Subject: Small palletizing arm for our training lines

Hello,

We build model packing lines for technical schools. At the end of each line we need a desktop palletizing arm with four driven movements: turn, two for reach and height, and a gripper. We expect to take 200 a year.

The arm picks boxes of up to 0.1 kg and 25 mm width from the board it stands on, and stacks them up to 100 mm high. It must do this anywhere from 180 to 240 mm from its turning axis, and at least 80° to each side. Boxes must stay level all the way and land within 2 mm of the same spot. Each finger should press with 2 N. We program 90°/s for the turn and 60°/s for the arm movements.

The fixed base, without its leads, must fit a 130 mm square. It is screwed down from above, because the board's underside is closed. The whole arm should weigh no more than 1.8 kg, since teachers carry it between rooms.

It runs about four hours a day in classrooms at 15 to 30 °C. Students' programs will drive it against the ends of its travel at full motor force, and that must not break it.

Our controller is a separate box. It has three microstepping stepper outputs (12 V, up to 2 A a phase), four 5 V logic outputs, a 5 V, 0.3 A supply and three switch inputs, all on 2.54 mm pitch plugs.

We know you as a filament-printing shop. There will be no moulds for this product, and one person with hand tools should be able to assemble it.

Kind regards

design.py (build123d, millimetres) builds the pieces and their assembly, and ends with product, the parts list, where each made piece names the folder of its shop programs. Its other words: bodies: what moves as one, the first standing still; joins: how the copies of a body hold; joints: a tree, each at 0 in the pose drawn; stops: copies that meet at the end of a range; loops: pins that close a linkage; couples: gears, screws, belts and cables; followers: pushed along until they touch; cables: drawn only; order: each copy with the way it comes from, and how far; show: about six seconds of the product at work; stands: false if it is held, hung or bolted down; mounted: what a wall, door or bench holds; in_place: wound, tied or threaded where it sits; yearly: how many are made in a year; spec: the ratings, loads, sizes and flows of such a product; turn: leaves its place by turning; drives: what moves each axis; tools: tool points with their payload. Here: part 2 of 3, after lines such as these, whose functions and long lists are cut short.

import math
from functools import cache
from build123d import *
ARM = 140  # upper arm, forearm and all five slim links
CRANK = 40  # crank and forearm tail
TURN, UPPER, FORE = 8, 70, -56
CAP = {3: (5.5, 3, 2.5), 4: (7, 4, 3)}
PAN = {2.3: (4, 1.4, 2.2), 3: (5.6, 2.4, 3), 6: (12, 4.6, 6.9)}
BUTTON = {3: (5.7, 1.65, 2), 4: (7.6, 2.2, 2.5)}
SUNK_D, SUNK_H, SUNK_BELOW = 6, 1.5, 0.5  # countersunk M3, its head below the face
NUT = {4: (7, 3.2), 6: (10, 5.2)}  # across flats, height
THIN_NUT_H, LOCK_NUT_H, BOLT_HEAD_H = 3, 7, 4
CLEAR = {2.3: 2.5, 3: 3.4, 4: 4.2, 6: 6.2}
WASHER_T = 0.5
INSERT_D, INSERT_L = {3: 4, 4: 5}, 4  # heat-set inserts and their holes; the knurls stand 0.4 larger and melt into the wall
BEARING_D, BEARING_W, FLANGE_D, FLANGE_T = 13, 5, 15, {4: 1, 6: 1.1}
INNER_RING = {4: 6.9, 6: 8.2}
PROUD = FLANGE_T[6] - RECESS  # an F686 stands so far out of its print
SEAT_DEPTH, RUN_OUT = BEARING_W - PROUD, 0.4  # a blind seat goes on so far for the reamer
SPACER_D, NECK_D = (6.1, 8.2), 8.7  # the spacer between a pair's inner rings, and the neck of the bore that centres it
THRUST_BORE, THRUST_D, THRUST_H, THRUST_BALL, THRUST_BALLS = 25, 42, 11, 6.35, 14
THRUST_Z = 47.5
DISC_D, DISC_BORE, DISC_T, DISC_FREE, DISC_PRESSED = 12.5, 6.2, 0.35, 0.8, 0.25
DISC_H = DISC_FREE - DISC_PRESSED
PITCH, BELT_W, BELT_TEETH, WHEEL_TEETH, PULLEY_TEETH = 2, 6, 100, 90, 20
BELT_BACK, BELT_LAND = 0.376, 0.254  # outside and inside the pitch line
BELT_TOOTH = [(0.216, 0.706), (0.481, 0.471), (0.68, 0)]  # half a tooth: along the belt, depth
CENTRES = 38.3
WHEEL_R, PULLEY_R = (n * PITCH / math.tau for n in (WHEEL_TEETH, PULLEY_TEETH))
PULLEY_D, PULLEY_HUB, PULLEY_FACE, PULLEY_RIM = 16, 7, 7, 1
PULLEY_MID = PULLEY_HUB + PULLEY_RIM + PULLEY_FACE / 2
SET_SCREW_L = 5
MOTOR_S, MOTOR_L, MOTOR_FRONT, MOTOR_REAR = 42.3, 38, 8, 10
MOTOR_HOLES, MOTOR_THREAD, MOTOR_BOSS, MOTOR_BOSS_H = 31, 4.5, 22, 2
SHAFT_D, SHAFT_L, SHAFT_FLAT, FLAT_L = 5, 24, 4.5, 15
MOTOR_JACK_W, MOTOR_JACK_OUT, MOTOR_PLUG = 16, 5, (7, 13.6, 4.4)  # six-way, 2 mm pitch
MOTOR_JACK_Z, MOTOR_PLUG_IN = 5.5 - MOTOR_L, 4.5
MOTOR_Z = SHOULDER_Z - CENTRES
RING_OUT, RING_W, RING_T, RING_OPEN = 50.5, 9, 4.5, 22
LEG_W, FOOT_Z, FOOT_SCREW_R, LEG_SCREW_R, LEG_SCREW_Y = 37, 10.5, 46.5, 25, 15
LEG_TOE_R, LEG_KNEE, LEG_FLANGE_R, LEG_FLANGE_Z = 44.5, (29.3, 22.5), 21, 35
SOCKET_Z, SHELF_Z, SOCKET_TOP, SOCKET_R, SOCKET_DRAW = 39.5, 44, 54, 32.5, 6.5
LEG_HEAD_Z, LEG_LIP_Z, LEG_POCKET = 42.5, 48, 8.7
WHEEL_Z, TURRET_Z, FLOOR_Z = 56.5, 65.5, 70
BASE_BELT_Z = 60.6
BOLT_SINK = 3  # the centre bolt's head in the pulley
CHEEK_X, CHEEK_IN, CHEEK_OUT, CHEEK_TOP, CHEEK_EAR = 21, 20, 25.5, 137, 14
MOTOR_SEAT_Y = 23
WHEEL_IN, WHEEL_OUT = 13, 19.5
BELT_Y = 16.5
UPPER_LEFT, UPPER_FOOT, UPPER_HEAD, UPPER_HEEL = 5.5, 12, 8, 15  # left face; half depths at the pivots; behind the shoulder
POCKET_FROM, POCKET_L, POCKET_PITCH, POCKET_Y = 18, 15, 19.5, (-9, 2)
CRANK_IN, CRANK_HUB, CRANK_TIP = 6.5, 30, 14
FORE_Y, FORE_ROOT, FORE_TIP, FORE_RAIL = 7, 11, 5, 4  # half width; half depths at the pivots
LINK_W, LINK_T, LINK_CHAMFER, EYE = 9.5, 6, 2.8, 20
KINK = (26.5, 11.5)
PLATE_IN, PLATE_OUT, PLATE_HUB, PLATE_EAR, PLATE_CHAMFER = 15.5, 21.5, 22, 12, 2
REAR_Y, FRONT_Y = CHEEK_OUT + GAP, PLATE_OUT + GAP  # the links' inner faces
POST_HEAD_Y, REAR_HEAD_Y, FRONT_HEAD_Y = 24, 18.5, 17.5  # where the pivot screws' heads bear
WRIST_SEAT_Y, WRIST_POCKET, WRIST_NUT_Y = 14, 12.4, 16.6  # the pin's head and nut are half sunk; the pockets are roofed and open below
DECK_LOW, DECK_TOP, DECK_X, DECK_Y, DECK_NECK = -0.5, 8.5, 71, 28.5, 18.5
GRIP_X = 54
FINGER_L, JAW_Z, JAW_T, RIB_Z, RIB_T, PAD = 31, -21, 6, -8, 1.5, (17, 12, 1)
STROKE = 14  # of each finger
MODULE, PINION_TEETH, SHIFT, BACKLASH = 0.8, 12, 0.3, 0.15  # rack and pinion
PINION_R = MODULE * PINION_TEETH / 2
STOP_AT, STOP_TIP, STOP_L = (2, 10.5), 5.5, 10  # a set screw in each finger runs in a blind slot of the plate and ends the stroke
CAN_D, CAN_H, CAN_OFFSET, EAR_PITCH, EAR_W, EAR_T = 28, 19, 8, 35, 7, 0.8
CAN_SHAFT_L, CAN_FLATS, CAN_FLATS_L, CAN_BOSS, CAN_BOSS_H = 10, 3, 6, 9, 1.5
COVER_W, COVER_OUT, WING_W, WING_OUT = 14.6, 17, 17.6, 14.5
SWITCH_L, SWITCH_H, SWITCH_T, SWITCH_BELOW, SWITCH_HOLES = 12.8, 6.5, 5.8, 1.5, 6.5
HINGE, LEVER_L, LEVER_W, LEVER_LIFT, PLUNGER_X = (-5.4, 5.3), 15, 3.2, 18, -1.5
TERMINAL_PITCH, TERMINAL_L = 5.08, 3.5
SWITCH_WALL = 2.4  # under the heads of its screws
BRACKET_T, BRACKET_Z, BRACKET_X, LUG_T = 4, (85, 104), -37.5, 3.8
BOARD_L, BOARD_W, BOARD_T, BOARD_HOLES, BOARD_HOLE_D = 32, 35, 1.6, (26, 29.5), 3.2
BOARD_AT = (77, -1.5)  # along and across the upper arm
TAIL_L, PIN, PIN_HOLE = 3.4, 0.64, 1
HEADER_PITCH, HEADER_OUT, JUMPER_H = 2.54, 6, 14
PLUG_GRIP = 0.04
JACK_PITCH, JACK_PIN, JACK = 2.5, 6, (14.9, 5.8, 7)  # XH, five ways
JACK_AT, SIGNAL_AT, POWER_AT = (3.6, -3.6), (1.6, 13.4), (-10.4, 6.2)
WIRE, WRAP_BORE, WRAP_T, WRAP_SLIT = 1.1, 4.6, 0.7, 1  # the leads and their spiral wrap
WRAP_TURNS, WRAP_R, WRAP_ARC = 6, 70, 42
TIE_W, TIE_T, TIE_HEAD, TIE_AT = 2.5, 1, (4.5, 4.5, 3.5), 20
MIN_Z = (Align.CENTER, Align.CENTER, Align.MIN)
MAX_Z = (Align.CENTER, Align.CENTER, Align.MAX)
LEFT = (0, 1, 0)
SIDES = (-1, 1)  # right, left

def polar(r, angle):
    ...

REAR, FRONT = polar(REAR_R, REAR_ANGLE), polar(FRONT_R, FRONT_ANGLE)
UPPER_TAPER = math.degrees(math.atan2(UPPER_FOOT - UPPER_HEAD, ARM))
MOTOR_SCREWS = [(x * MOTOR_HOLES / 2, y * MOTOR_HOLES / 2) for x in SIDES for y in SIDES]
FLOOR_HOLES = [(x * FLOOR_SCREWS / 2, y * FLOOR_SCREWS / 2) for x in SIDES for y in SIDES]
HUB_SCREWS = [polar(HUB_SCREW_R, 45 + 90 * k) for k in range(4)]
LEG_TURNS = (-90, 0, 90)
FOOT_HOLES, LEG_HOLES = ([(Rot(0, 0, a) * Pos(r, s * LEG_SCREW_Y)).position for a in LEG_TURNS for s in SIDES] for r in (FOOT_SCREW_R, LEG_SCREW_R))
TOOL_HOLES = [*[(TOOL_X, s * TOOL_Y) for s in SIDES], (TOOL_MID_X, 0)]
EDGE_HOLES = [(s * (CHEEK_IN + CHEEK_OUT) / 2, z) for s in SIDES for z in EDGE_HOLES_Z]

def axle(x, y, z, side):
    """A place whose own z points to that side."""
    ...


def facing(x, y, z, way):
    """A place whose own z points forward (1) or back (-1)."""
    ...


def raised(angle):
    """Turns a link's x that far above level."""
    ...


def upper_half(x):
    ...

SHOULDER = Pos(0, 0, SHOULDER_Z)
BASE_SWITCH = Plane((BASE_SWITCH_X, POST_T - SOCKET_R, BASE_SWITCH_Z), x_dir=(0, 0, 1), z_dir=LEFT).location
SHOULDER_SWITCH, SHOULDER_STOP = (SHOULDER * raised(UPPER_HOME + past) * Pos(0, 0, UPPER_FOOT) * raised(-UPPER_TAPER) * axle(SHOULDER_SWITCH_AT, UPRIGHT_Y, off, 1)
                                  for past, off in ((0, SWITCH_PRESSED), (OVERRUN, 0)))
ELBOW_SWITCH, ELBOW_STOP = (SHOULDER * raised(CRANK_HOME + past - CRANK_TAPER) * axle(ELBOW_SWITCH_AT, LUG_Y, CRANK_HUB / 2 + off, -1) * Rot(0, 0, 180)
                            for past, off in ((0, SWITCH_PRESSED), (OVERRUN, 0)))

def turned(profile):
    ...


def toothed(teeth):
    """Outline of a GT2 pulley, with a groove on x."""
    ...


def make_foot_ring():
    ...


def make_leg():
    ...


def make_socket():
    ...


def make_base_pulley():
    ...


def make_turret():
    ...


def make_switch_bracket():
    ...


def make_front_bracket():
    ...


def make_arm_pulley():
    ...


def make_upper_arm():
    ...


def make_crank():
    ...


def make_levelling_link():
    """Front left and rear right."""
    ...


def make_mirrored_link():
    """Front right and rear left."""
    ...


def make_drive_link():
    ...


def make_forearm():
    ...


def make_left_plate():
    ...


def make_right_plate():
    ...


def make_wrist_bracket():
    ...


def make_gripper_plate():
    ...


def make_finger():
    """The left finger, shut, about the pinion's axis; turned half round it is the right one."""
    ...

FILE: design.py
def make_pinion():
    base, root, tip = PINION_R * math.cos(math.radians(20)), PINION_R - MODULE * (1.25 - SHIFT), PINION_R + MODULE * (1 + SHIFT)

    def involute(r):
        angle = math.acos(base / r)
        return math.tan(angle) - angle

    thick = MODULE * (math.pi / 2 + 2 * SHIFT * math.tan(math.radians(20))) - BACKLASH / 2
    half = [(r, math.degrees(thick / 2 / PINION_R + involute(PINION_R) - involute(r))) for r in (base + (tip - base) * (k / 4) ** 1.5 for k in range(5))]
    with BuildSketch() as tooth:
        with BuildLine():
            for s in SIDES:
                Spline(*[polar(r, s * a) for r, a in half])
            Line(polar(tip, half[-1][1]), polar(tip, -half[-1][1]))
            Polyline(polar(base, half[0][1]), polar(root - 0.3, half[0][1]), polar(root - 0.3, -half[0][1]), polar(base, -half[0][1]))
        make_face()
    with BuildSketch() as hole:  # the 28BYJ-48's shaft with two flats, 0.04 tight across them
        Circle(SHAFT_D / 2 + 0.05)
        Rectangle(CAN_FLATS - 0.04, 2 * SHAFT_D, mode=Mode.INTERSECT)
    with BuildPart() as pinion:
        with BuildSketch():
            Circle(root)
            with PolarLocations(0, PINION_TEETH):
                add(tooth.sketch)
            add(hole.sketch, mode=Mode.SUBTRACT)
        extrude(amount=CAN_FLATS_L)
        chamfer(pinion.faces().sort_by(Axis.Z)[-1].inner_wires()[0].edges(), 0.3)
    return pinion.part


def make_pad():
    with BuildPart() as pad:
        with BuildSketch():
            RectangleRounded(PAD[0], PAD[1], 1.5)
        extrude(amount=PAD[2])
    return pad.part


# Driver board, plugs and ties

def row(count, pitch):
    return [((k - (count - 1) / 2) * pitch, 0) for k in range(count)]


JACK_ON, SIGNAL_ON, POWER_ON = Pos(*JACK_AT, BOARD_T), Pos(*SIGNAL_AT, BOARD_T), Pos(*POWER_AT, BOARD_T) * Rot(0, 0, 90)


def make_driver_board():
    with BuildPart() as board:
        Box(BOARD_L, BOARD_W, BOARD_T, align=MIN_Z)
        with GridLocations(*BOARD_HOLES, 2, 2):
            Hole(BOARD_HOLE_D / 2)
        for place, count, pitch in ((JACK_ON, 5, JACK_PITCH), (SIGNAL_ON, 4, HEADER_PITCH), (POWER_ON, 2, HEADER_PITCH)):
            with Locations(*[place * Pos(*at) for at in row(count, pitch)]):
                Hole(PIN_HOLE / 2)
    return board.part


def make_pin(high):
    with BuildPart() as pin:
        with Locations((0, 0, -TAIL_L)):
            Box(PIN, PIN, TAIL_L + high, align=MIN_Z)
    return pin.part


def make_header_bar(count):
    with BuildPart() as bar:
        Box(count * HEADER_PITCH, HEADER_PITCH, HEADER_PITCH, align=MIN_Z)
        chamfer(bar.edges().filter_by(Axis.Z), 0.4)
        with Locations(*row(count, HEADER_PITCH)):
            add(make_pin(HEADER_PITCH), mode=Mode.SUBTRACT)
    return bar.part


def make_jumper_plug(count):
    with BuildPart() as plug:
        Box(count * HEADER_PITCH, HEADER_PITCH, JUMPER_H, align=MIN_Z)
        with Locations(*row(count, HEADER_PITCH)):
            Box(PIN - PLUG_GRIP, PIN, HEADER_OUT + 0.5, align=MIN_Z, mode=Mode.SUBTRACT)
            with Locations((0, HEADER_PITCH / 2, JUMPER_H / 2)):
                Box(1.4, 0.6, 4, mode=Mode.SUBTRACT)  # window of the contact's latch
    return plug.part


def make_jack_plug(grip=PLUG_GRIP):
    with BuildPart() as plug:
        with Locations((0, 0, 2)):
            Box(JACK[0] - 1.6 + grip, JACK[1] - 1.6, JACK[2] - 2, align=MIN_Z)
            with Locations(*[(s * 2 * JACK_PITCH, 0.6) for s in SIDES]):
                Box(1, JACK[1] - 1.6, JACK[2] - 2, align=MIN_Z)  # keys
        with Locations((0, 0, JACK[2])):
            Box(JACK[0] - 0.4, JACK[1] - 1.2, 2.8, align=MIN_Z)
        with Locations(*row(5, JACK_PITCH)):
            add(make_pin(JACK_PIN), mode=Mode.SUBTRACT)
    return plug.part


def make_jack():
    with BuildPart() as jack:
        Box(*JACK, align=MIN_Z)
        with Locations(*[(s * 2 * JACK_PITCH, JACK[1] / 2, 2) for s in SIDES]):
            Box(1, 2, JACK[2], align=MIN_Z, mode=Mode.SUBTRACT)
        add(make_jack_plug(0), mode=Mode.SUBTRACT)
        with Locations(*row(5, JACK_PITCH)):
            add(make_pin(JACK_PIN), mode=Mode.SUBTRACT)
    return jack.part


def tie_round(loop, head):
    """A cable tie drawn tight round the outline loop, with its head there."""
    with BuildPart() as tie:
        with BuildSketch():
            Polygon(*loop, align=None)
            offset(amount=TIE_T)
            Polygon(*loop, align=None, mode=Mode.SUBTRACT)
        extrude(amount=TIE_W / 2, both=True)
        with Locations(head):
            Box(TIE_HEAD[2], TIE_HEAD[0], TIE_HEAD[1])
    return tie.part


BOARD_Y = UPPER_LEFT + TAIL_L - BOARD_T  # the board stands on its connectors' tails


def make_board_tie():
    """Over the board, down through two of its holes and round the wall of the upper arm's window; x is across the board, y its height."""
    hole, wall, mid = BOARD_HOLES[1] / 2 - TIE_T / 2, upper_half(BOARD_AT[0] - BOARD_HOLES[0] / 2) + 0.1, BOARD_AT[1]
    under = POCKET_Y[1] - BOARD_Y
    return tie_round([(hole, -1), (hole, BOARD_T), (hole - 2.5, BOARD_T + 3.2), (2.5 - hole, BOARD_T + 3.2), (-hole, BOARD_T), (-hole, -0.5), (mid - wall, under),
                      (mid + wall, under)],
                     Pos(hole + 0.8, -3.6) * Rot(0, 0, -42))


def make_link_tie():
    """Round a levelling link and the gripper's wires under it; x is up across the link, y its thickness."""
    half, flat = LINK_W / 2, LINK_T - LINK_CHAMFER
    return tie_round([(half, 0), (half, flat), (half - LINK_CHAMFER, LINK_T), (-half - 2, LINK_T), (-half - 4.5, flat + 1), (-half - 4.5, 1.5), (-half - 2, 0)],
                     Pos(-half - 6.5, LINK_T / 2))


def make_tape():
    return turned([(1.7, -5), (2, -5), (2, 5), (1.7, 5)])


# Motors and belt drives, to their makers' sizes

def motor_slice(top, length, corner):
    with BuildPart() as block:
        with Locations((0, 0, top)):
            Box(MOTOR_S, MOTOR_S, length, align=MAX_Z)
        chamfer(block.edges().filter_by(Axis.Z), corner)
        fillet(block.edges().filter_by(Axis.Z), 3)
    return block.part


MOTOR_PLUG_ON = Pos(MOTOR_PLUG_IN - MOTOR_S / 2 - MOTOR_JACK_OUT - MOTOR_PLUG[0] / 2, 0, MOTOR_JACK_Z)
SET_SCREW_WAYS = [Pos(0, 0, PULLEY_HUB / 2) * Rot(0, 0, a) * Rot(0, 90, 0) for a in (0, 90)]


def make_motor_caps():
    with BuildPart() as caps:
        add(motor_slice(0, MOTOR_FRONT, 4))
        add(motor_slice(MOTOR_REAR - MOTOR_L, MOTOR_REAR, 4))
        chamfer(caps.edges().group_by(Axis.Z)[0], 0.6)
        Cylinder(MOTOR_BOSS / 2, MOTOR_BOSS_H, align=MIN_Z)
        with Locations((-MOTOR_S / 2, 0, -MOTOR_L)):  # hood of the socket
            Box(2 * MOTOR_JACK_OUT - 2, MOTOR_JACK_W, 1.6, align=MIN_Z)
        with Locations(*MOTOR_SCREWS):
            Cylinder(1.5, MOTOR_THREAD, align=MAX_Z, mode=Mode.SUBTRACT)
        with Locations((0, 0, -MOTOR_L)):
            Cylinder(4.5, 2.5, align=MIN_Z, mode=Mode.SUBTRACT)
            with Locations((0, 0, 2.5)):  # the rear bearing's shield lies behind its inner ring
                add(make_ring(7.4, 9, 0.4), mode=Mode.SUBTRACT)
            with Locations(*MOTOR_SCREWS):
                Cylinder(PAN[3][0] / 2 + 0.4, PAN[3][1] + 0.2, align=MIN_Z, mode=Mode.SUBTRACT)
        Cylinder(SHAFT_D / 2 + 0.05, 3 * MOTOR_L, mode=Mode.SUBTRACT)
        add(make_motor_case_screws(), mode=Mode.SUBTRACT)
    return caps.part


def make_motor_stator():
    with BuildPart() as stator:
        add(motor_slice(-MOTOR_FRONT, MOTOR_L - MOTOR_FRONT - MOTOR_REAR, 6))
        Cylinder(MOTOR_BOSS / 2 + 0.2, 3 * MOTOR_L, mode=Mode.SUBTRACT)
        with Locations(*MOTOR_SCREWS):
            Hole(1.6)
    return stator.part


def make_motor_rotor():
    with BuildPart() as rotor:
        with Locations((0, 0, SHAFT_L)):
            Cylinder(SHAFT_D / 2, SHAFT_L + MOTOR_L - 1.5, align=MAX_Z)
        chamfer(rotor.edges().filter_by(GeomType.CIRCLE), 0.3)
        with Locations((SHAFT_FLAT, 0, SHAFT_L)):
            Box(SHAFT_D, SHAFT_D, FLAT_L, align=MAX_Z, mode=Mode.SUBTRACT)
        with Locations((0, 0, -MOTOR_FRONT - 1)):
            Cylinder(MOTOR_BOSS / 2, MOTOR_L - MOTOR_FRONT - MOTOR_REAR - 2, align=MAX_Z)
    return rotor.part


@cache
def make_motor_case_screws():
    with BuildPart() as screws:
        with Locations(*[Pos(x, y, PAN[3][1] + 0.2 - MOTOR_L) * Rot(180, 0, 0) for x, y in MOTOR_SCREWS]):
            add(make_pan_screw(3, 30))
    return screws.part


def make_motor_jack():
    with BuildPart() as jack:
        with Locations((-(MOTOR_S + MOTOR_JACK_OUT) / 2, 0, 1.6 - MOTOR_L)):
            Box(MOTOR_JACK_OUT, MOTOR_JACK_W, 7.4, align=MIN_Z)
        with Locations(MOTOR_PLUG_ON):
            add(make_motor_plug(0), mode=Mode.SUBTRACT)
    return jack.part


@cache
def make_motor_plug(grip=PLUG_GRIP):
    with BuildPart() as plug:
        Box(MOTOR_PLUG[0], MOTOR_PLUG[1] + grip, MOTOR_PLUG[2])
        with Locations((0, 0, MOTOR_PLUG[2] / 2)):
            Box(MOTOR_PLUG[0], 6, 0.6, align=MIN_Z)  # key
    return plug.part


def make_motor_pulley():
    with BuildPart() as pulley:
        Cylinder(PULLEY_D / 2, PULLEY_HUB + PULLEY_RIM, align=MIN_Z)
        chamfer(pulley.edges().group_by(Axis.Z)[0], 0.4)
        with BuildSketch(Plane.XY.offset(PULLEY_HUB + PULLEY_RIM)):
            add(toothed(PULLEY_TEETH))
        extrude(amount=PULLEY_FACE)
        with Locations((0, 0, PULLEY_MID + PULLEY_FACE / 2)):
            Cylinder(PULLEY_D / 2, PULLEY_RIM, align=MIN_Z)
        with Locations((0, 0, 0), (0, 0, PULLEY_MID + PULLEY_FACE / 2 + PULLEY_RIM - 0.2)):  # a turned ring on the hub, and the seam of the rolled-on flange
            add(make_ring(9.6, 10.4, 0.2), mode=Mode.SUBTRACT)
        Hole(SHAFT_D / 2)
        with Locations(*SET_SCREW_WAYS):
            Cylinder(1.5, PULLEY_D, align=MIN_Z, mode=Mode.SUBTRACT)
    return pulley.part


def make_belt():
    """Round the large pulley at the origin and the small one on x."""
    lean = math.asin((WHEEL_R - PULLEY_R) / CENTRES)
    big, run = WHEEL_R * (math.pi / 2 + lean), CENTRES * math.cos(lean)

    def on_belt(s, out):  # s along the pitch line from the back of the large pulley, over the upper half
        if s > BELT_TEETH * PITCH / 2 or s < 0:
            x, y = on_belt(-s if s < 0 else BELT_TEETH * PITCH - s, out)
            return x, -y
        if s < big:
            return -(WHEEL_R + out) * math.cos(s / WHEEL_R), (WHEEL_R + out) * math.sin(s / WHEEL_R)
        if s < big + run:
            return (WHEEL_R + out) * math.sin(lean) + (s - big) * math.cos(lean), (WHEEL_R + out) * math.cos(lean) - (s - big) * math.sin(lean)
        angle = (BELT_TEETH * PITCH / 2 - s) / PULLEY_R
        return CENTRES + (PULLEY_R + out) * math.cos(angle), (PULLEY_R + out) * math.sin(angle)

    tooth = [(-u, depth) for u, depth in BELT_TOOTH[::-1]] + BELT_TOOTH
    inside = [on_belt(k * PITCH + u, -BELT_LAND - depth) for k in range(BELT_TEETH) for u, depth in tooth]
    a, b = on_belt(big, BELT_BACK), on_belt(big + run, BELT_BACK)
    with BuildPart() as belt:
        with BuildSketch():
            with BuildLine():
                Line(a, b)
                ThreePointArc(b, (CENTRES + PULLEY_R + BELT_BACK, 0), (b[0], -b[1]))
                Line((b[0], -b[1]), (a[0], -a[1]))
                ThreePointArc((a[0], -a[1]), (-WHEEL_R - BELT_BACK, 0), a)
            make_face()
            Polygon(*inside[::-1], align=None, mode=Mode.SUBTRACT)
        extrude(amount=BELT_W / 2, both=True)
    return belt.part


def make_gripper_motor():
    """About its shaft, with the ears on z = 0 and the can above."""
    with BuildPart() as motor:
        with Locations((-CAN_OFFSET, 0)):
            Cylinder(CAN_D / 2, CAN_H, align=MIN_Z)
        fillet(motor.edges().group_by(Axis.Z)[-1], 0.8)
        with BuildSketch():
            with Locations((-CAN_OFFSET, 0)):
                SlotCenterToCenter(EAR_PITCH, EAR_W, rotation=90)
                with Locations(*[(0, s * EAR_PITCH / 2) for s in SIDES]):
                    Circle(CLEAR[4] / 2, mode=Mode.SUBTRACT)
        extrude(amount=EAR_T)
        with Locations((-CAN_OFFSET, 0)):  # crimps of the can
            with PolarLocations(CAN_D / 2, 6):
                Box(1, 2.5, EAR_T, align=MIN_Z, mode=Mode.SUBTRACT)
        Cylinder(CAN_BOSS / 2, CAN_BOSS_H, align=MAX_Z)
        Cylinder(SHAFT_D / 2 + 0.05, 12, mode=Mode.SUBTRACT)
    return motor.part


def make_gripper_motor_cover():
    with BuildPart() as cover:
        with Locations((-CAN_OFFSET - COVER_OUT / 2, 0, 1.5)):
            Box(COVER_OUT, COVER_W, CAN_H - 2.5, align=MIN_Z)
        fillet(cover.edges().filter_by(Axis.Z), 1)
        with Locations((-CAN_OFFSET - WING_OUT / 2, 0, 4)):
            Box(WING_OUT, WING_W, CAN_H - 5, align=MIN_Z)
        with Locations((-CAN_OFFSET, 0)):
            Cylinder(CAN_D / 2, CAN_H, align=MIN_Z, mode=Mode.SUBTRACT)
    return cover.part


def make_gripper_motor_shaft():
    with BuildPart() as shaft:
        with Locations((0, 0, -CAN_SHAFT_L)):
            Cylinder(SHAFT_D / 2, CAN_SHAFT_L + 5.5, align=MIN_Z)
            with Locations(*[(s * (CAN_FLATS + SHAFT_D) / 2, 0) for s in SIDES]):
                Box(SHAFT_D, SHAFT_D, CAN_FLATS_L, align=MIN_Z, mode=Mode.SUBTRACT)
    return shaft.part


def make_switch_case():
    top = SWITCH_H - SWITCH_BELOW
    with BuildPart() as case:
        with Locations((0, top - SWITCH_H / 2)):
            Box(SWITCH_L, SWITCH_H, SWITCH_T, align=MIN_Z)
        chamfer(case.edges().filter_by(Axis.Z), 0.4)
        with Locations(*[(s * SWITCH_HOLES / 2, 0) for s in SIDES]):
            Hole(1)
        with Locations((PLUNGER_X, top - 1.4, SWITCH_T / 2)):
            Box(2.9, 2.8, 1.7, mode=Mode.SUBTRACT)
        with Locations((*HINGE, SWITCH_T / 2)):
            Cylinder(0.65, LEVER_W + 0.2, mode=Mode.SUBTRACT)
    return case.part


def make_switch_lever():
    under = HINGE[1] + (PLUNGER_X - HINGE[0]) * math.tan(math.radians(LEVER_LIFT))
    with BuildPart() as lever:
        with Locations(Pos(*HINGE, SWITCH_T / 2) * Rot(0, 0, LEVER_LIFT)):
            Cylinder(0.6, LEVER_W)
            with Locations((LEVER_L / 2, 0)):
                Box(LEVER_L, 0.3, LEVER_W)
        with Locations(Pos(PLUNGER_X, under - 0.15, SWITCH_T / 2) * Rot(90, 0, 0)):
            Cylinder(0.8, 2.4, align=MIN_Z)
    return lever.part


def make_switch_terminals():
    with BuildPart() as terminals:
        with Locations(*[(x, -SWITCH_BELOW - TERMINAL_L / 2, SWITCH_T / 2) for x, _ in row(3, TERMINAL_PITCH)]):
            Box(0.5, TERMINAL_L, 1.2)
    return terminals.part


# Bearings and fasteners

def ball_row(r):
    return [(r, 1 - BEARING_W / 2), (r + 1, -BEARING_W / 2), (r, -1 - BEARING_W / 2)]


def make_inner_ring(d):
    r = INNER_RING[d] / 2
    return turned([(d / 2, 0), (r, 0), *ball_row(r), (r, -BEARING_W), (d / 2, -BEARING_W)])


def make_outer_ring(d):
    """With its flange under z = 0, and the shields sunk 0.3."""
    inner, lip, r = INNER_RING[d] / 2 + 0.05, BEARING_D / 2 - 1, BEARING_D / 2
    return turned([(inner, -0.3), (lip, -0.3), (lip, 0), (FLANGE_D / 2, 0), (FLANGE_D / 2, -FLANGE_T[d]), (r, -FLANGE_T[d]), (r, 0.2 - BEARING_W),
                   (r - 0.2, -BEARING_W), (lip, -BEARING_W), (lip, 0.3 - BEARING_W), (inner, 0.3 - BEARING_W), *ball_row(inner)[::-1]])


def make_thrust_washer(bore_d, outside):
    with BuildPart() as washer:
        Cylinder(outside / 2, (THRUST_H - 0.55 * THRUST_BALL) / 2, align=MIN_Z)
        Hole(bore_d / 2)
        fillet(washer.edges().filter_by(GeomType.CIRCLE).group_by(Axis.Z)[0], 0.6)
        with Locations((0, 0, THRUST_H / 2 + 0.02 * THRUST_BALL - 0.02)):
            Torus((THRUST_BORE + THRUST_D) / 4, 0.52 * THRUST_BALL, mode=Mode.SUBTRACT)
    return washer.part


def make_thrust_balls():
    r = (THRUST_BORE + THRUST_D) / 4
    with BuildPart() as balls:
        Cylinder(r + 0.58 * THRUST_BALL, 0.35 * THRUST_BALL)
        Hole(r - 0.58 * THRUST_BALL)
        with PolarLocations(r, THRUST_BALLS):
            Sphere(THRUST_BALL / 2)
    return balls.part


def make_ring(bore_d, outside, length):
    return turned([(bore_d / 2, 0), (outside / 2, 0), (outside / 2, length), (bore_d / 2, length)])


def make_disc_spring():
    """As fitted, its outer edge on z = 0."""
    return turned([(DISC_D / 2, 0), (DISC_D / 2, DISC_T), (DISC_BORE / 2, DISC_H), (DISC_BORE / 2, DISC_H - DISC_T)])


def shank(d, length):
    return turned([(0, 0), (d / 2, 0), (d / 2, 0.12 * d - length), (0.38 * d, -length), (0, -length)])


def hex_key(top, across, depth):
    with BuildPart() as recess:
        with BuildSketch(Plane.XY.offset(top)):
            RegularPolygon(across / 2, 6, major_radius=False)
        extrude(amount=-depth)
    return recess.part


def cross(top, across):
    with BuildPart() as recess:
        for plane in (Plane.XZ, Plane.YZ):
            with BuildSketch(plane):
                Polygon((-across / 2, top), (-across / 8, top - 0.4 * across), (across / 8, top - 0.4 * across), (across / 2, top), align=None)
            extrude(amount=across / 10, both=True)
    return recess.part


@cache
def pan_head(d):
    across, high, recess = PAN[d]
    with BuildPart() as head:
        Cylinder(across / 2, high, align=MIN_Z)
        fillet(head.edges().group_by(Axis.Z)[-1], 0.55 * high)
        add(cross(high, recess), mode=Mode.SUBTRACT)
    return head.part


def make_pan_screw(d, length):
    with BuildPart() as screw:
        add(pan_head(d))
        add(shank(d, length))
    return screw.part


def make_cap_screw(d, length):
    across, high, key_af = CAP[d]
    with BuildPart() as screw:
        Cylinder(across / 2, high, align=MIN_Z)
        chamfer(screw.edges().group_by(Axis.Z)[-1], 0.1 * d)
        add(shank(d, length))
        add(hex_key(high, key_af, 0.55 * high), mode=Mode.SUBTRACT)
    return screw.part


def make_button_screw(d, length):
    across, high, key_af = BUTTON[d]
    with BuildPart() as screw:
        Cylinder(across / 2, high, align=MIN_Z)
        fillet(screw.edges().group_by(Axis.Z)[-1], high - 0.3)
        add(shank(d, length))
        add(hex_key(high, key_af, 0.35 * d), mode=Mode.SUBTRACT)
    return screw.part


def make_sunk_screw(length):
    with BuildPart() as screw:
        add(turned([(0, 0), (SUNK_D / 2, 0), (1.5, -SUNK_H), (0, -SUNK_H)]))
        add(shank(3, length))
        add(cross(0, 3.2), mode=Mode.SUBTRACT)
    return screw.part


def make_insert(d):
    with BuildPart() as insert:
        Cylinder(INSERT_D[d] / 2, INSERT_L, align=MAX_Z)
        Hole(d / 2)
    return insert.part


def make_set_screw(length):
    with BuildPart() as screw:
        add(shank(3, length))
        add(hex_key(0, 1.5, 2), mode=Mode.SUBTRACT)
    return screw.part


def hexagon(across, high):
    r, corner = across / 2, 0.06 * across
    with BuildPart() as head:
        add(turned([(0, 0), (r - 0.05, 0), (1.2 * r, corner), (1.2 * r, high - corner), (r - 0.05, high), (0, high)]))
        add(hex_key(high, across, high), mode=Mode.INTERSECT)
    return head.part


def make_nut(d, high):
    with BuildPart() as nut:
        add(hexagon(NUT[d][0], high))
        Hole(d / 2)
    return nut.part


def make_lock_nut():
    with BuildPart() as nut:
        add(hexagon(*NUT[6]))
        add(turned([(0, NUT[6][1]), (4.7, NUT[6][1]), (4.7, LOCK_NUT_H - 0.7), (4, LOCK_NUT_H), (0, LOCK_NUT_H)]))
        Hole(3)
    return nut.part


def make_hex_bolt(length):
    with BuildPart() as bolt:
        add(hexagon(NUT[6][0], BOLT_HEAD_H))
        add(shank(6, length))
    return bolt.part


def on_wrap(share):
    """A place on the bent axis of a spiral wrap, with z along it; share runs from 0 to 1."""
    return Pos(-WRAP_R, 0, 0) * Rot(0, WRAP_ARC * (0.5 - share), 0) * Pos(WRAP_R, 0, 0)


def make_spiral_wrap():
    steps, pitch = 8 * WRAP_TURNS, WRAP_R * math.radians(WRAP_ARC) / WRAP_TURNS
    with BuildPart() as wrap:
        with BuildSketch(*[on_wrap(k / steps) * Rot(0, 0, 45 * k) * Pos((WRAP_BORE + WRAP_T) / 2, 0, 0) * Rot(90, 0, 0) for k in range(steps + 1)]):
            Rectangle(WRAP_T, pitch - WRAP_SLIT)
        loft()
    return wrap.part


# Where each link stands; the robot faces -y
BASE = Rot(0, 0, -90)
TURRET = BASE * Rot(0, 0, TURN)
AT_SHOULDER = TURRET * SHOULDER
UPPER_ARM = AT_SHOULDER * raised(UPPER)
AT_CRANK = AT_SHOULDER * raised(FORE + 180)
ELBOW = UPPER_ARM * Pos(ARM, 0, 0) * raised(-UPPER)
FOREARM = ELBOW * raised(FORE)
WRIST = FOREARM * Pos(ARM, 0, 0) * raised(-FORE)
GRIP = WRIST * Pos(GRIP_X, 0, 0)
FLIP = Rot(180, 0, 0)
DRIVE_LINK = AT_CRANK * Pos(CRANK, LINK_T, 0) * raised(UPPER - FORE - 180) * FLIP
REAR_LINKS = [ELBOW * Pos(REAR[0], s * REAR_Y, REAR[1]) * raised(UPPER + 180) * FLIP for s in SIDES]
FRONT_LINKS = [ELBOW * Pos(FRONT[0], s * FRONT_Y, FRONT[1]) * raised(FORE) for s in SIDES]
FINGERS = [GRIP * Rot(0, 0, 180), GRIP]
BOARD = UPPER_ARM * axle(BOARD_AT[0], BOARD_Y, BOARD_AT[1], 1)
LINK_TIE = FRONT_LINKS[1] * raised(math.degrees(math.atan2(KINK[1], KINK[0]))) * Plane((TIE_AT, 0, 0), x_dir=(0, 0, 1), z_dir=(-1, 0, 0)).location
TAPE = FRONT_LINKS[1] * Pos(44, LINK_T - 1, 2.4) * raised(-6) * Rot(0, -90, 0)

# The three drives: base, shoulder (right) and elbow (left)
MOTORS = [BASE * Pos(-CENTRES, 0, SOCKET_Z), *[TURRET * axle(0, s * CHEEK_OUT, MOTOR_Z, -s) for s in SIDES]]
ROTORS = [MOTORS[0] * Rot(0, 0, 90), *MOTORS[1:]]
PULLEYS = [ROTORS[0] * Pos(0, 0, BASE_BELT_Z - PULLEY_MID - SOCKET_Z), *[m * Pos(0, 0, CHEEK_OUT - BELT_Y + PULLEY_MID) * FLIP for m in MOTORS[1:]]]
BELTS = [BASE * Pos(0, 0, BASE_BELT_Z) * Rot(0, 0, 180), *[AT_SHOULDER * raised(-90) * axle(0, s * BELT_Y, 0, s) for s in SIDES]]
WHEELS = [UPPER_ARM * axle(0, -WHEEL_OUT, 0, -1), AT_CRANK * axle(0, WHEEL_OUT, 0, 1) * Rot(0, 0, 90)]
SWITCHES = [BASE * BASE_SWITCH, TURRET * SHOULDER_SWITCH, TURRET * ELBOW_SWITCH]
SET_SCREWS = [p * w * Pos(0, 0, r + SET_SCREW_L) for p in PULLEYS for w, r in zip(SET_SCREW_WAYS, (SHAFT_FLAT - SHAFT_D / 2, SHAFT_D / 2))]
MOTOR_SEATS = [m * Pos(x, y, t) for m, t in zip(MOTORS, (SHELF_Z - SUNK_BELOW - SOCKET_Z, CHEEK_OUT - MOTOR_SEAT_Y, CHEEK_OUT - MOTOR_SEAT_Y)) for x, y in MOTOR_SCREWS]


def pair(frame, at, y, way=1):
    return [frame * axle(at[0], s * y, at[1], s * way) for s in SIDES]


# The F624 of the ten link eyes, by their flanges: right and left on the cheeks, the plates' rear and front and the wrist; then tail and crank
EYES = [*pair(AT_SHOULDER, REAR, REAR_Y + LINK_T), *pair(ELBOW, REAR, REAR_Y + LINK_T), *pair(ELBOW, FRONT, FRONT_Y + LINK_T), *pair(WRIST, FRONT, FRONT_Y + LINK_T),
        FOREARM * axle(-CRANK, LINK_T, 0, 1), AT_CRANK * axle(CRANK, 0, 0, -1)]
EYE_WASHERS = [*EYES[:9], AT_CRANK * axle(CRANK, WHEEL_IN, 0, 1)]  # each under its nut; the crank pin's low head lies on the inner ring, to pass the shoulder switch
SHORT_PIVOTS = [*pair(AT_SHOULDER, REAR, POST_HEAD_Y, -1), *pair(ELBOW, FRONT, FRONT_HEAD_Y, -1), *pair(WRIST, FRONT, FRONT_HEAD_Y, -1)]
LONG_PIVOTS = [*pair(ELBOW, REAR, REAR_HEAD_Y, -1), FOREARM * axle(-CRANK, -FORE_Y, 0, -1)]

# The twelve F686, by their flanges: socket (2), upper arm's hub (2), crank's hub (2), plates (2), forearm at the elbow (2) and at the wrist (2)
AXLES = [BASE * Pos(0, 0, SOCKET_Z - FLANGE_T[6]) * FLIP, BASE * Pos(0, 0, SOCKET_TOP + FLANGE_T[6]),
         *[face * Pos(0, 0, PROUD) for face in (WHEELS[0], UPPER_ARM * axle(0, UPPER_LEFT, 0, 1), AT_CRANK * axle(0, CRANK_IN, 0, -1), WHEELS[1],
                                                *pair(ELBOW, (0, 0), PLATE_OUT), *pair(ELBOW, (0, 0), FORE_Y), *pair(WRIST, (0, 0), FORE_Y))]]
# The pins of shoulder, elbow and wrist clamp through these and the inner rings, not through the balls
SPACERS = {**{name: width - 2 * SEAT_DEPTH for name, width in (
    ("Upper arm spacer", WHEEL_OUT + UPPER_LEFT), ("Crank spacer", WHEEL_OUT - CRANK_IN), ("Forearm spacer", 2 * FORE_Y))}, "Hub shim": CRANK_IN - UPPER_LEFT - 2 * PROUD}
DISCS = AXLES[0] * Pos(0, 0, WASHER_T + DISC_H)  # where the two disc springs meet, rim on rim

# Behind the base the leads run through spiral wrap: both side motors, base motor, base switch, the two other switches, the gripper's jumpers
WRAPS = [BASE * Plane(middle, x_dir=Vector(along).cross(Vector(0, 0, bow)).cross(Vector(along)), z_dir=along).location for middle, along, bow in (
    ((-81, -72, 43), (-16, -46, -21), 1), ((-76, -72, 36), (-16, -46, -21), 1), ((-88, -50, 34), (-10, -32, -24), 1),
    ((-60, -84, 23), (-10, -40, -17), -1), ((-54, -85, 17), (-10, -40, -17), -1))]
# The spare length of the motors' leads lies in coils
COILS = [BASE * Plane(middle, x_dir=(0, -1, 0), z_dir=(9, 0, 4)).location for middle in ((-92, -104, 14), (-95, -105, 14), (-88, -110, 14))]
# Their plugs: three motors, the gripper's phases and supply, two switches, and the base switch's, which sticks up
LEAD_PLUGS = [*[BASE * axle(x, y, HEADER_PITCH / 2, 1) for x, y in ((-126, -150), (-138, -150), (-150, -150), (-106, -104), (-116, -100), (-125, -98), (-135, -96))],
              BASE * Pos(-108, -72, 57) * Rot(0, 0, 70) * Rot(0, 8, 0) * FLIP]


def inside(bearing):
    return bearing * Pos(0, 0, -BEARING_W) * FLIP


if __name__ == "__main__":
    leg, arm_pulley, finger, pad, board_tie = make_leg(), make_arm_pulley(), make_finger(), make_pad(), make_board_tie()
    link, mirrored_link, belt, motor_pulley, set_screw = make_levelling_link(), make_mirrored_link(), make_belt(), make_motor_pulley(), make_set_screw(SET_SCREW_L)
    caps, stator, rotor, case_screws = make_motor_caps(), make_motor_stator(), make_motor_rotor(), make_motor_case_screws()
    motor_jack, motor_plug = make_motor_jack(), make_motor_plug()
    switch_case, lever, terminals, switch_screw = make_switch_case(), make_switch_lever(), make_switch_terminals(), make_pan_screw(2.3, 8)
    eye_outer, eye_inner, axle_outer, axle_inner = make_outer_ring(4), make_inner_ring(4), make_outer_ring(6), make_inner_ring(6)
    m4x10, m4x16, m4x20, m4_nut, m3x6 = make_cap_screw(4, 10), make_cap_screw(4, 16), make_cap_screw(4, 20), make_nut(4, NUT[4][1]), make_cap_screw(3, 6)
    button6, pan10, sunk8, sunk10, sunk12 = make_button_screw(3, 6), make_pan_screw(3, 10), make_sunk_screw(8), make_sunk_screw(10), make_sunk_screw(12)
    m4_washer, m6_washer, lock_nut = make_ring(4.1, 8, WASHER_T), make_ring(6.1, 9, WASHER_T), make_lock_nut()
    m4x18, m4_insert, m3_insert = make_cap_screw(4, 18), make_insert(4), make_insert(3)
    disc_spring, stop_screw = make_disc_spring(), make_set_screw(STOP_L)
    spacer = {name: make_ring(*SPACER_D, length) for name, length in SPACERS.items()}
    plug, wrap = {n: make_jumper_plug(n) for n in (2, 3, 4)}, make_spiral_wrap()
    jack_pin, header_pin = make_pin(JACK_PIN), make_pin(HEADER_PITCH + HEADER_OUT)
    assembly = Compound(children=[
        BASE * make_foot_ring(),  # Foot ring-1
        *[BASE * Rot(0, 0, a) * leg for a in LEG_TURNS],  # Leg
        BASE * make_socket(),  # Socket-1
        TURRET * Pos(0, 0, WHEEL_Z) * make_base_pulley(),  # Base pulley-1
        TURRET * make_turret(),  # Turret-1
        TURRET * make_switch_bracket(),  # Switch bracket-1
        TURRET * make_front_bracket(),  # Front bracket-1
        *[w * arm_pulley for w in WHEELS],  # Arm pulley
        UPPER_ARM * raised(-UPPER_TAPER) * make_upper_arm(),  # Upper arm-1
        AT_CRANK * make_crank(),  # Crank-1
        DRIVE_LINK * make_drive_link(),  # Drive link-1
        FOREARM * make_forearm(),  # Forearm-1
        ELBOW * make_right_plate(),  # Right plate-1
        ELBOW * make_left_plate(),  # Left plate-1
        *[at * link for at in (REAR_LINKS[0], FRONT_LINKS[1])],  # Levelling link
        *[at * mirrored_link for at in (REAR_LINKS[1], FRONT_LINKS[0])],  # Mirrored link
        WRIST * make_wrist_bracket(),  # Wrist bracket-1
        WRIST * make_gripper_plate(),  # Gripper plate-1
        *[f * finger for f in FINGERS],  # Finger
        *[f * axle(0, PAD[2], JAW_Z + 1 + PAD[1] / 2, -1) * pad for f in FINGERS],  # Finger pad
        *[f * Pos(*STOP_AT, STOP_TIP - STOP_L) * FLIP * stop_screw for f in FINGERS],  # Stop screw
        GRIP * Pos(0, 0, DECK_TOP - CAN_SHAFT_L) * make_pinion(),  # Pinion-1
        GRIP * Pos(0, 0, DECK_TOP) * make_gripper_motor(),  # Gripper motor-1
        GRIP * Pos(0, 0, DECK_TOP) * make_gripper_motor_cover(),  # Gripper motor cover-1
        GRIP * Pos(0, 0, DECK_TOP) * make_gripper_motor_shaft(),  # Gripper motor shaft-1
        *[m * caps for m in MOTORS],  # Motor caps
        *[m * stator for m in MOTORS],  # Motor stator
        *[r * rotor for r in ROTORS],  # Motor rotor
        *[m * case_screws for m in MOTORS],  # Motor case screws
        *[m * motor_jack for m in MOTORS],  # Motor socket
        *[m * MOTOR_PLUG_ON * motor_plug for m in MOTORS],  # Motor plug
        *[p * motor_pulley for p in PULLEYS],  # Motor pulley
        *[at * set_screw for at in SET_SCREWS],  # Set screw
        *[b * belt for b in BELTS],  # Belt
        *[s * switch_case for s in SWITCHES],  # Switch case
        *[s * lever for s in SWITCHES],  # Switch lever
        *[s * terminals for s in SWITCHES],  # Switch terminals
        *[s * Pos(k * SWITCH_HOLES / 2, 0, -SWITCH_WALL) * FLIP * switch_screw for s in SWITCHES for k in SIDES],  # Switch screw
        BOARD * make_driver_board(),  # Driver board-1
        BOARD * JACK_ON * make_jack(),  # Board socket-1
        *[BOARD * JACK_ON * Pos(*at) * jack_pin for at in row(5, JACK_PITCH)],  # Board socket pin
        BOARD * JACK_ON * make_jack_plug(),  # Gripper plug-1
        BOARD * SIGNAL_ON * make_header_bar(4),  # Signal header-1
        *[BOARD * SIGNAL_ON * Pos(*at) * header_pin for at in row(4, HEADER_PITCH)],  # Signal header pin
        BOARD * POWER_ON * make_header_bar(2),  # Power header-1
        *[BOARD * POWER_ON * Pos(*at) * header_pin for at in row(2, HEADER_PITCH)],  # Power header pin
        BOARD * SIGNAL_ON * Pos(0, 0, HEADER_PITCH) * plug[4],  # Four-way plug-1
        BOARD * POWER_ON * Pos(0, 0, HEADER_PITCH) * plug[2],  # Two-way plug-1
        *[at * plug[4] for at in LEAD_PLUGS[:4]],  # Four-way plug
        LEAD_PLUGS[4] * plug[2],  # Two-way plug-2
        *[at * plug[3] for at in LEAD_PLUGS[5:]],  # Three-way plug
        *[BOARD * Plane.YZ.offset(s * BOARD_HOLES[0] / 2).location * board_tie for s in SIDES],  # Board tie
        LINK_TIE * make_link_tie(),  # Link tie-1
        TAPE * make_tape(),  # Wire sleeve-1
        *[at * wrap for at in WRAPS],  # Spiral wrap
        BASE * Pos(0, 0, THRUST_Z) * make_thrust_washer(THRUST_BORE + 1, THRUST_D),  # Thrust housing washer-1
        BASE * Pos(0, 0, THRUST_Z + THRUST_H / 2) * make_thrust_balls(),  # Thrust balls-1
        BASE * Pos(0, 0, THRUST_Z + THRUST_H) * FLIP * make_thrust_washer(THRUST_BORE, THRUST_D - 0.2),  # Thrust shaft washer-1
        *[at * axle_outer for at in AXLES],  # F686 outer ring
        *[at * axle_inner for at in AXLES],  # F686 inner ring
        *[at * eye_outer for at in EYES],  # F624 outer ring
        *[at * eye_inner for at in EYES],  # F624 inner ring
        inside(AXLES[2]) * spacer["Upper arm spacer"],  # Upper arm spacer-1
        inside(AXLES[4]) * spacer["Crank spacer"],  # Crank spacer-1
        *[inside(AXLES[k]) * spacer["Forearm spacer"] for k in (8, 10)],  # Forearm spacer
        AXLES[4] * spacer["Hub shim"],  # Hub shim-1
        TURRET * Pos(0, 0, TURRET_Z - BOLT_SINK) * make_hex_bolt(35),  # Centre bolt-1
        AT_SHOULDER * axle(0, CHEEK_OUT, 0, 1) * make_pan_screw(6, 60),  # Shoulder screw-1
        AT_SHOULDER * axle(0, -WHEEL_OUT - PROUD, 0, -1) * make_nut(6, THIN_NUT_H),  # Shoulder nut-1
        AXLES[7] * Pos(0, 0, WASHER_T) * make_pan_screw(6, 50),  # Elbow screw-1
        WRIST * axle(0, WRIST_SEAT_Y, 0, 1) * make_pan_screw(6, 35),  # Wrist screw-1
        WRIST * axle(0, -WRIST_SEAT_Y, 0, -1) * make_nut(6, NUT[6][1]),  # Wrist nut-1
        *[AXLES[k] * m6_washer for k in (0, 7)],  # M6 washer
        *[at * disc_spring for at in (DISCS * FLIP, DISCS)],  # Disc spring
        *[at * lock_nut for at in (DISCS * Pos(0, 0, DISC_H), AXLES[6])],  # Lock nut
        *[at * m4x16 for at in SHORT_PIVOTS],  # Pivot screw
        *[at * m4x20 for at in LONG_PIVOTS],  # Long pivot screw
        EYES[9] * make_button_screw(4, 18),  # Crank screw-1
        *[at * m4_washer for at in EYE_WASHERS],  # M4 washer
        *[at * Pos(0, 0, WASHER_T) * m4_nut for at in EYE_WASHERS],  # Pivot nut
        *[BASE * Pos(p.X, p.Y, RING_T) * m4_insert for p in FOOT_HOLES],  # Foot insert
        *[BASE * Pos(p.X, p.Y, FOOT_Z) * m4x10 for p in FOOT_HOLES],  # Foot screw
        *[BASE * Pos(p.X, p.Y, LEG_HEAD_Z) * m4x16 for p in LEG_HOLES],  # Leg screw
        *[BASE * Pos(p.X, p.Y, LEG_FLANGE_Z) * Rot(0, 0, LEG_TURNS[k // 2] + 30) * FLIP * m4_nut for k, p in enumerate(LEG_HOLES)],  # Leg nut
        *[at * sunk8 for at in MOTOR_SEATS[:4]],  # Base motor screw
        *[at * button6 for at in MOTOR_SEATS[4:]],  # Side motor screw
        *[TURRET * Pos(x, y, FLOOR_Z - SUNK_BELOW) * sunk10 for x, y in FLOOR_HOLES],  # Floor screw
        *[w * Pos(*at, -SUNK_BELOW) * sunk12 for w in WHEELS for at in HUB_SCREWS],  # Pulley screw
        *[TURRET * facing(way * (CHEEK_X + BRACKET_T), y, z, way) * pan10 for way in SIDES for y, z in EDGE_HOLES],  # Bracket screw
        *[WRIST * Pos(*at, DECK_LOW) * m4_insert for at in TOOL_HOLES],  # Tool insert
        *[WRIST * Pos(*at, DECK_TOP) * m4x18 for at in TOOL_HOLES[:2]],  # Tool screw
        WRIST * Pos(*TOOL_HOLES[2], DECK_TOP) * make_cap_screw(4, 14),  # Middle tool screw-1
        *[GRIP * Pos(-CAN_OFFSET, s * EAR_PITCH / 2, DECK_TOP) * m3_insert for s in SIDES],  # Ear insert
        *[GRIP * Pos(-CAN_OFFSET, s * EAR_PITCH / 2, DECK_TOP + EAR_T) * m3x6 for s in SIDES],  # Ear screw
    ])


def spot(frame, *at):
    return [round(v, 3) for v in (frame * Pos(*(at or (0, 0, 0)))).position]


def way(frame, *along):
    return [round(v, 5) for v in ((frame * Pos(*(along or (0, 0, 1)))).position - frame.position).normalized()]


def some(name, *numbers):
    return [f"{name}-{n}" for n in numbers]


def span(name, first, last):
    return some(name, *range(first, last + 1))


def motor(n):
    return [f"Motor {part}-{n}" for part in ("caps", "stator", "case screws", "socket")]


def switch(n):
    return [f"Switch case-{n}", f"Switch terminals-{n}"]


def on_rotor(n):
    return [f"Motor rotor-{n}", f"Motor pulley-{n}", *some("Set screw", 2 * n - 1, 2 * n)]


def pivot(*numbers):
    """What a link's eye turns on."""
    return [f"{name}-{n}" for n in numbers for name in ("F624 inner ring", "M4 washer", "Pivot nut")]


def printed(name, material):
    return {"folder": name.lower().replace(" ", "_"), "material": material, "finish": "#939ba5 plastic"}


def bought(name, material, finish, grams, **more):
    return {"bought": name, "material": material, "finish": finish, "grams": grams, **more}


def standard(name):
    return {"bought": name, "finish": "stainless steel"}


def forming(name, d, pitch, length, grams, head=0, finish="stainless steel"):
    """A screw that forms its own thread in plastic."""
    return bought(name, "stainless steel 304", finish, grams, threads=[{"male": True, "d": d, "pitch": -pitch, "from": [0, 0, -head], "to": [0, 0, -length]}])


def hinge(name, on, moves, frame, along=LEFT, **more):
    return {"name": name, "type": "hinge", "on": on, "moves": moves, "at": spot(frame), "axis": way(frame, *along), **more}


def put(copies, frame=None, along=(0, 0, 1), travel=30):
    copies = [copies] if isinstance(copies, str) else copies
    return {"put": copies, "from": way(frame, *along), "travel": travel} if frame else {"put": copies}


def steered(copies, frame, *moves):
    """Put in by several straight moves, listed from its place outward."""
    return {"put": copies, "path": [[round(v, 3) for v in (frame * Pos(*move)).position - frame.position] for move in moves]}


def group(name, *steps):
    return {"group": name, "steps": list(steps)}


def press(size, n):
    return put([f"{size} outer ring-{n}", f"{size} inner ring-{n}"], (EYES if size == "F624" else AXLES)[n - 1], travel=10)


def set_screws(n):
    return [put(f"Set screw-{k}", SET_SCREWS[k - 1], travel=8) for k in (2 * n - 1, 2 * n)]


def fit_motor(n):
    return group(f"motor {n}", put([*motor(n), f"Motor rotor-{n}"]), put(f"Motor pulley-{n}", MOTORS[n - 1]), *set_screws(n))


def fit_switch(n):
    return [put([*switch(n), f"Switch lever-{n}"], SWITCHES[n - 1], travel=8), put(some("Switch screw", 2 * n - 1, 2 * n), SWITCHES[n - 1], (0, 0, -1), 10)]


def fit_link(name, copy, *eyes):
    out = EYES[eyes[0] - 1]
    return [group(name, put(copy), *[press("F624", n) for n in eyes]), put(["@" + name], out),
            put(some("M4 washer", *eyes), out, travel=12), put(some("Pivot nut", *eyes), out, travel=12)]


def wires(colours, *stations):
    """One cable a colour. A station is (body, frame, point, direction, spread): the wires lie side by side along spread, or at the places that it lists."""
    cables = []
    for k, colour in enumerate(colours):
        through = []
        for body, frame, at, along, spread in stations:
            off = Vector(spread[k]) if isinstance(spread, list) else Vector(spread) * (k - (len(colours) - 1) / 2)
            through.append([body, spot(frame, *(Vector(at) + off)), way(frame, *along)])
        cables.append({"d": WIRE, "finish": f"{colour} plastic", "through": through})
    return cables


def bunch(count, r):
    return [polar(r, 360 * k / count) for k in range(count)]


def wrapped(n, first):
    """Through a spiral wrap, from that one of its eight places on."""
    return [("base", WRAPS[n] * on_wrap(share), (0, 0, 0), UP, bunch(8, (WRAP_BORE - WIRE) / 2 - 0.1)[first:]) for share in (-0.1, 0.5, 1.1)]


def coiled(n, r):
    return [("base", COILS[n] * Rot(0, 0, a), (r, 0, a / 60), LEFT, (1.2, 0, 0)) for a in range(-50, 451, 100)]


def plugged(n):
    return "base", LEAD_PLUGS[n], (0, 0, JUMPER_H), DOWN, (HEADER_PITCH, 0, 0)


def motor_lead(n, body, *stations):
    return wires(("black", "green", "blue", "red"), (body, MOTORS[n - 1] * MOTOR_PLUG_ON, (-MOTOR_PLUG[0] / 2, 0, 0), (-1, 0, 0), (0, 3, 0)), *stations,
                 ("base", BASE, (-104 - 8 * n, -76, 8 + 3 * n), (-1, 0, 0.2), (0, 1.2, 0)), ("base", BASE, (-116 - 11 * n, -108, 19), (0, -1, -0.2), (-0.8, 0, 0.9)),
                 plugged(n - 1))


def switch_lead(n, body, *stations):
    return wires(("black", "green", "red"), (body, SWITCHES[n - 1], (0, -SWITCH_BELOW - TERMINAL_L, SWITCH_T / 2), (0, -1, 0), (TERMINAL_PITCH, 0, 0)), *stations)


def jumpers(colours, header, t, *stations):
    return wires(colours, ("upper arm", BOARD * header, (0, 0, HEADER_PITCH + JUMPER_H), (0, 0, 1), (HEADER_PITCH, 0, 0)),
                 ("upper arm", UPPER_ARM, (54, 38, t - 8), (-1, 0.05, 0.1), (0, 0, 1.2)),
                 ("upper arm", UPPER_ARM, (14, 38, t - 3), (-1, 0, 0.15), (0, 0, 1.2)),
                 ("turret", TURRET, (-24, 38 + t, 114), (-1, 0, -0.4), (0, 1.2, 0)),
                 ("turret", TURRET, (-62, 22 + t, 88), (-1, -1.2, -1), (0, 1.2, 0)),
                 ("base", BASE, (-72 + t, -28, 46), (0.4, -1, -0.6), (1.2, 0, 0)), *stations)


def turned_back(k):
    """From the lower wraps back behind the coils."""
    return [("base", BASE, (-76 - k, -116 - 2 * k, 13), (-1, 0.2, -0.1), (0, 0, 1.2)), ("base", BASE, (-90 - 2 * k, -84, 7 + 2 * k), (-0.2, 1, 0), (1.2, 0, 0)),
            ("base", BASE, (-100 - 6 * k, -70 + 3 * k, 4 + k), (-1, 0, -0.1), (0, 1.2, 0)), plugged(3 + k)]


STEPPER = "NEMA 17 stepper motor 17HS4401, 42 x 38, D shaft 5, 12 V chopper drive, 1.5 A, 0.42 N m"
GEARED = "small geared stepper 28BYJ-48 5 V, 1:64, can 28 mm, shaft 5 mm"
MICROSWITCH = f"subminiature microswitch with {LEVER_L} mm lever, 13 x 6, 3 A"
THRUST = "thrust ball bearing 51105, 25 x 42 x 11"
F686, F624 = "flanged ball bearing F686ZZ, 6 x 13 x 5", "flanged ball bearing F624ZZ, 4 x 13 x 5"
BEARING_STEEL = "bearing steel 100Cr6"
SEATS = {"F686": ["Socket-1", "Socket-1", "Arm pulley-1", "Upper arm-1", "Crank-1", "Arm pulley-2", "Right plate-1", "Left plate-1", *["Forearm-1"] * 4],
         "F624": [*["Levelling link-1", "Mirrored link-1"] * 2, *["Mirrored link-2", "Levelling link-2"] * 2, *["Drive link-1"] * 2]}
PINS = {name: span(f"{name} pin", 1, count) for name, count in (("Board socket", 5), ("Signal header", 4), ("Power header", 2))}
RIGHT, UP, DOWN = (0, -1, 0), (0, 0, 1), (0, 0, -1)
BETWEEN = 180 + FORE - UPPER
GRIP_TURN = math.degrees(STROKE / PINION_R)
# The upper arm's hub swings up to its place about its motor's shaft, from 50 degrees forward, in two chords
SWING = [(x - u, 0, z - w) for (u, w), (x, z) in ((polar(CENTRES, a), polar(CENTRES, a - 25)) for a in (90, 65))]

product = {
    "name": "3D-printed 4-axis palletizing arm",
    "yearly": 200,
    "pieces": {
        **{name: printed(name, "PLA") for name in (
            "Foot ring", "Leg", "Base pulley", "Arm pulley", "Upper arm", "Crank", "Drive link", "Forearm", "Right plate", "Left plate",
            "Levelling link", "Mirrored link", "Wrist bracket", "Finger")},
        **{name: printed(name, "PETG") for name in ("Socket", "Turret", "Switch bracket", "Front bracket", "Gripper plate", "Pinion")},  # these lie on or near warm motors
        "Driver board": {"folder": "driver_board", "material": "FR4", "finish": "green"},
        "Finger pad": bought("self-adhesive rubber pad 17 x 12 x 1", "rubber", "black rubber", 0.2),
        "Gripper motor": bought(GEARED, "zinc steel", "zinc steel", 33),
        "Gripper motor cover": bought(GEARED, "ABS", "#1750b4 plastic", 1),
        "Gripper motor shaft": bought(GEARED, "brass", "brass", 2),
        "Motor caps": bought(STEPPER, "die-cast aluminium", "aluminium", 52,
                             threads=[{"male": False, "d": 3, "pitch": 0.5, "from": [x, y, 0], "to": [x, y, -MOTOR_THREAD]} for x, y in MOTOR_SCREWS]),
        "Motor stator": bought(STEPPER, "laminated steel", "black paint", 165),
        "Motor rotor": bought(STEPPER, "steel", "ground steel", 55),
        "Motor case screws": bought(STEPPER, "steel", "zinc steel", 7),
        "Motor socket": bought(STEPPER, "PA66", "white plastic", 1),
        "Motor plug": bought("keyed plug PH, 6 ways, 2 mm pitch, 2 A", "PA66", "white plastic", 0.4),
        "Motor pulley": bought("timing pulley GT2, 20 teeth, 6 mm belt, bore 5", "aluminium 6061", "aluminium", 6, threads=[
            {"male": False, "d": 3, "pitch": 0.5, "from": spot(w, 0, 0, SHAFT_D / 2), "to": spot(w, 0, 0, PULLEY_D / 2)} for w in SET_SCREW_WAYS]),
        "Set screw": {"bought": "ISO4026 M3x5", "finish": "blackened steel"},
        "Belt": bought("timing belt round-tooth 2 mm, 6 wide, endless, 200 long, 100 teeth", "rubber", "black rubber", 1.5, flexible=True),
        "Switch case": bought(MICROSWITCH, "PBT", "black plastic", 0.45),
        "Switch lever": bought(MICROSWITCH, "stainless steel 301", "stainless steel", 0.15),
        "Switch terminals": bought(MICROSWITCH, "brass", "silver-plated", 0.07),
        "Switch screw": forming("self-tapping pan-head screw 2.3 x 8", 2.3, 0.8, 8, 0.3, finish="blackened steel"),  # bites in the case's 2 mm holes
        "Board socket": bought("keyed board socket XH, 5 ways, 2.5 mm pitch, 3 A", "PA66", "white plastic", 0.4),
        "Board socket pin": bought("keyed board socket XH, 5 ways, 2.5 mm pitch, 3 A", "brass", "tin", 0.03),
        "Gripper plug": bought("keyed plug XH, 5 ways, 2.5 mm pitch, 3 A", "PA66", "white plastic", 0.5),
        "Signal header": bought("male header strip, 4 ways, 2.54 mm pitch, 3 A", "PBT", "black plastic", 0.08),
        "Signal header pin": bought("male header strip, 4 ways, 2.54 mm pitch, 3 A", "brass", "gold", 0.04),
        "Power header": bought("male header strip, 2 ways, 2.54 mm pitch, 3 A", "PBT", "black plastic", 0.04),
        "Power header pin": bought("male header strip, 2 ways, 2.54 mm pitch, 3 A", "brass", "gold", 0.04),
        **{f"{word}-way plug": bought(f"crimp plug 1x{n}, 2.54 mm pitch, 3 A", "PA66", "black plastic", 0.15 * n) for word, n in (("Two", 2), ("Three", 3), ("Four", 4))},
        **{name: bought("cable tie 2.5 x 100, nylon, 80 N", "PA66", "natural white nylon", 0.3, flexible=True) for name in ("Board tie", "Link tie")},
        "Wire sleeve": bought("heat-shrink sleeve 4 x 10", "polyolefin", "black rubber", 0.05),
        "Spiral wrap": bought("spiral cable wrap 6 mm", "HDPE", "black plastic", 0.5, flexible=True),
        "Thrust housing washer": bought(THRUST, BEARING_STEEL, "ground steel", 22.2),
        "Thrust balls": bought(THRUST, BEARING_STEEL, "bright steel", 15),
        "Thrust shaft washer": bought(THRUST, BEARING_STEEL, "ground steel", 22.8),
        "F686 outer ring": bought(F686, BEARING_STEEL, "steel", 2.1),
        "F686 inner ring": bought(F686, BEARING_STEEL, "steel", 0.9),
        "F624 outer ring": bought(F624, BEARING_STEEL, "steel", 2.6),
        "F624 inner ring": bought(F624, BEARING_STEEL, "steel", 0.9),
        **{name: bought(f"steel bearing spacer 6.1 x 8.2 x {length:g}", "steel", "steel", round(0.185 * length, 2)) for name, length in SPACERS.items()},
        "M6 washer": bought("shim ring 6 x 9 x 0.5, stainless steel", "stainless steel 304", "stainless steel", 0.14),
        "M4 washer": bought("shim ring 4 x 8 x 0.5, steel, DIN 988", "steel", "stainless steel", 0.15),
        "Disc spring": bought("disc spring DIN 2093 C, 12.5 x 6.2 x 0.35, 151 N", "spring steel 51CrV4", "phosphated, dark grey", 0.25, flexible=True),
        # The pins clamp printed lands, which are filed to a push fit on the bearings and bear 8 MPa for good: M6 is drawn to 0.2 N m over its nut's running torque,
        # M4 and the two screws that lock each motor to 0.15 N m, its two guide screws to 0.05.
        # Plain nuts, set screws, the motors' screws and the elbow's lock nut get a threadlocker that suits plastics.
        # The centre bolt's nut is run up until the play is gone, then half a turn more
        "Centre bolt": standard("ISO4017 M6x35"),
        "Shoulder screw": standard("ISO7045 M6x60"),
        "Elbow screw": standard("ISO7045 M6x50"),
        "Wrist screw": standard("ISO7045 M6x35"),
        "Shoulder nut": standard("ISO4035 M6"),
        "Wrist nut": standard("ISO4032 M6"),
        "Lock nut": standard("ISO7040 M6"),
        "Pivot screw": standard("ISO4762 M4x16"),
        "Long pivot screw": standard("ISO4762 M4x20"),
        "Crank screw": standard("ISO7380 M4x18"),
        "Pivot nut": standard("ISO4032 M4"),
        "Leg screw": standard("ISO4762 M4x16"),
        "Leg nut": standard("ISO4032 M4"),
        "Base motor screw": bought("countersunk cross-recess screw M3 x 8", "stainless steel 304", "stainless steel", 0.5,
                                   threads=[{"male": True, "d": 3, "pitch": 0.5, "from": [0, 0, -SUNK_H], "to": [0, 0, -8]}]),
        "Side motor screw": standard("ISO7380 M3x6"),
        **{f"{name} insert": {"bought": f"INSERT M{d}x{INSERT_L}", "finish": "brass"} for name, d in (("Foot", 4), ("Tool", 4), ("Ear", 3))},
        "Foot screw": standard("ISO4762 M4x10"),
        "Tool screw": standard("ISO4762 M4x18"),
        "Middle tool screw": standard("ISO4762 M4x14"),
        "Stop screw": forming(f"socket set screw M3 x {STOP_L}, forming its own thread", 3, 0.5, STOP_L, 0.4),
        "Ear screw": standard("ISO4762 M3x6"),
        "Bracket screw": forming("pan-head screw M3 x 10, forming its own thread", 3, 0.5, 10, 0.8),
        "Floor screw": forming("countersunk cross-recess screw M3 x 10, forming its own thread", 3, 0.5, 10, 0.6, SUNK_H),
        "Pulley screw": forming("countersunk cross-recess screw M3 x 12, forming its own thread", 3, 0.5, 12, 0.7, SUNK_H, "blackened steel"),
    },
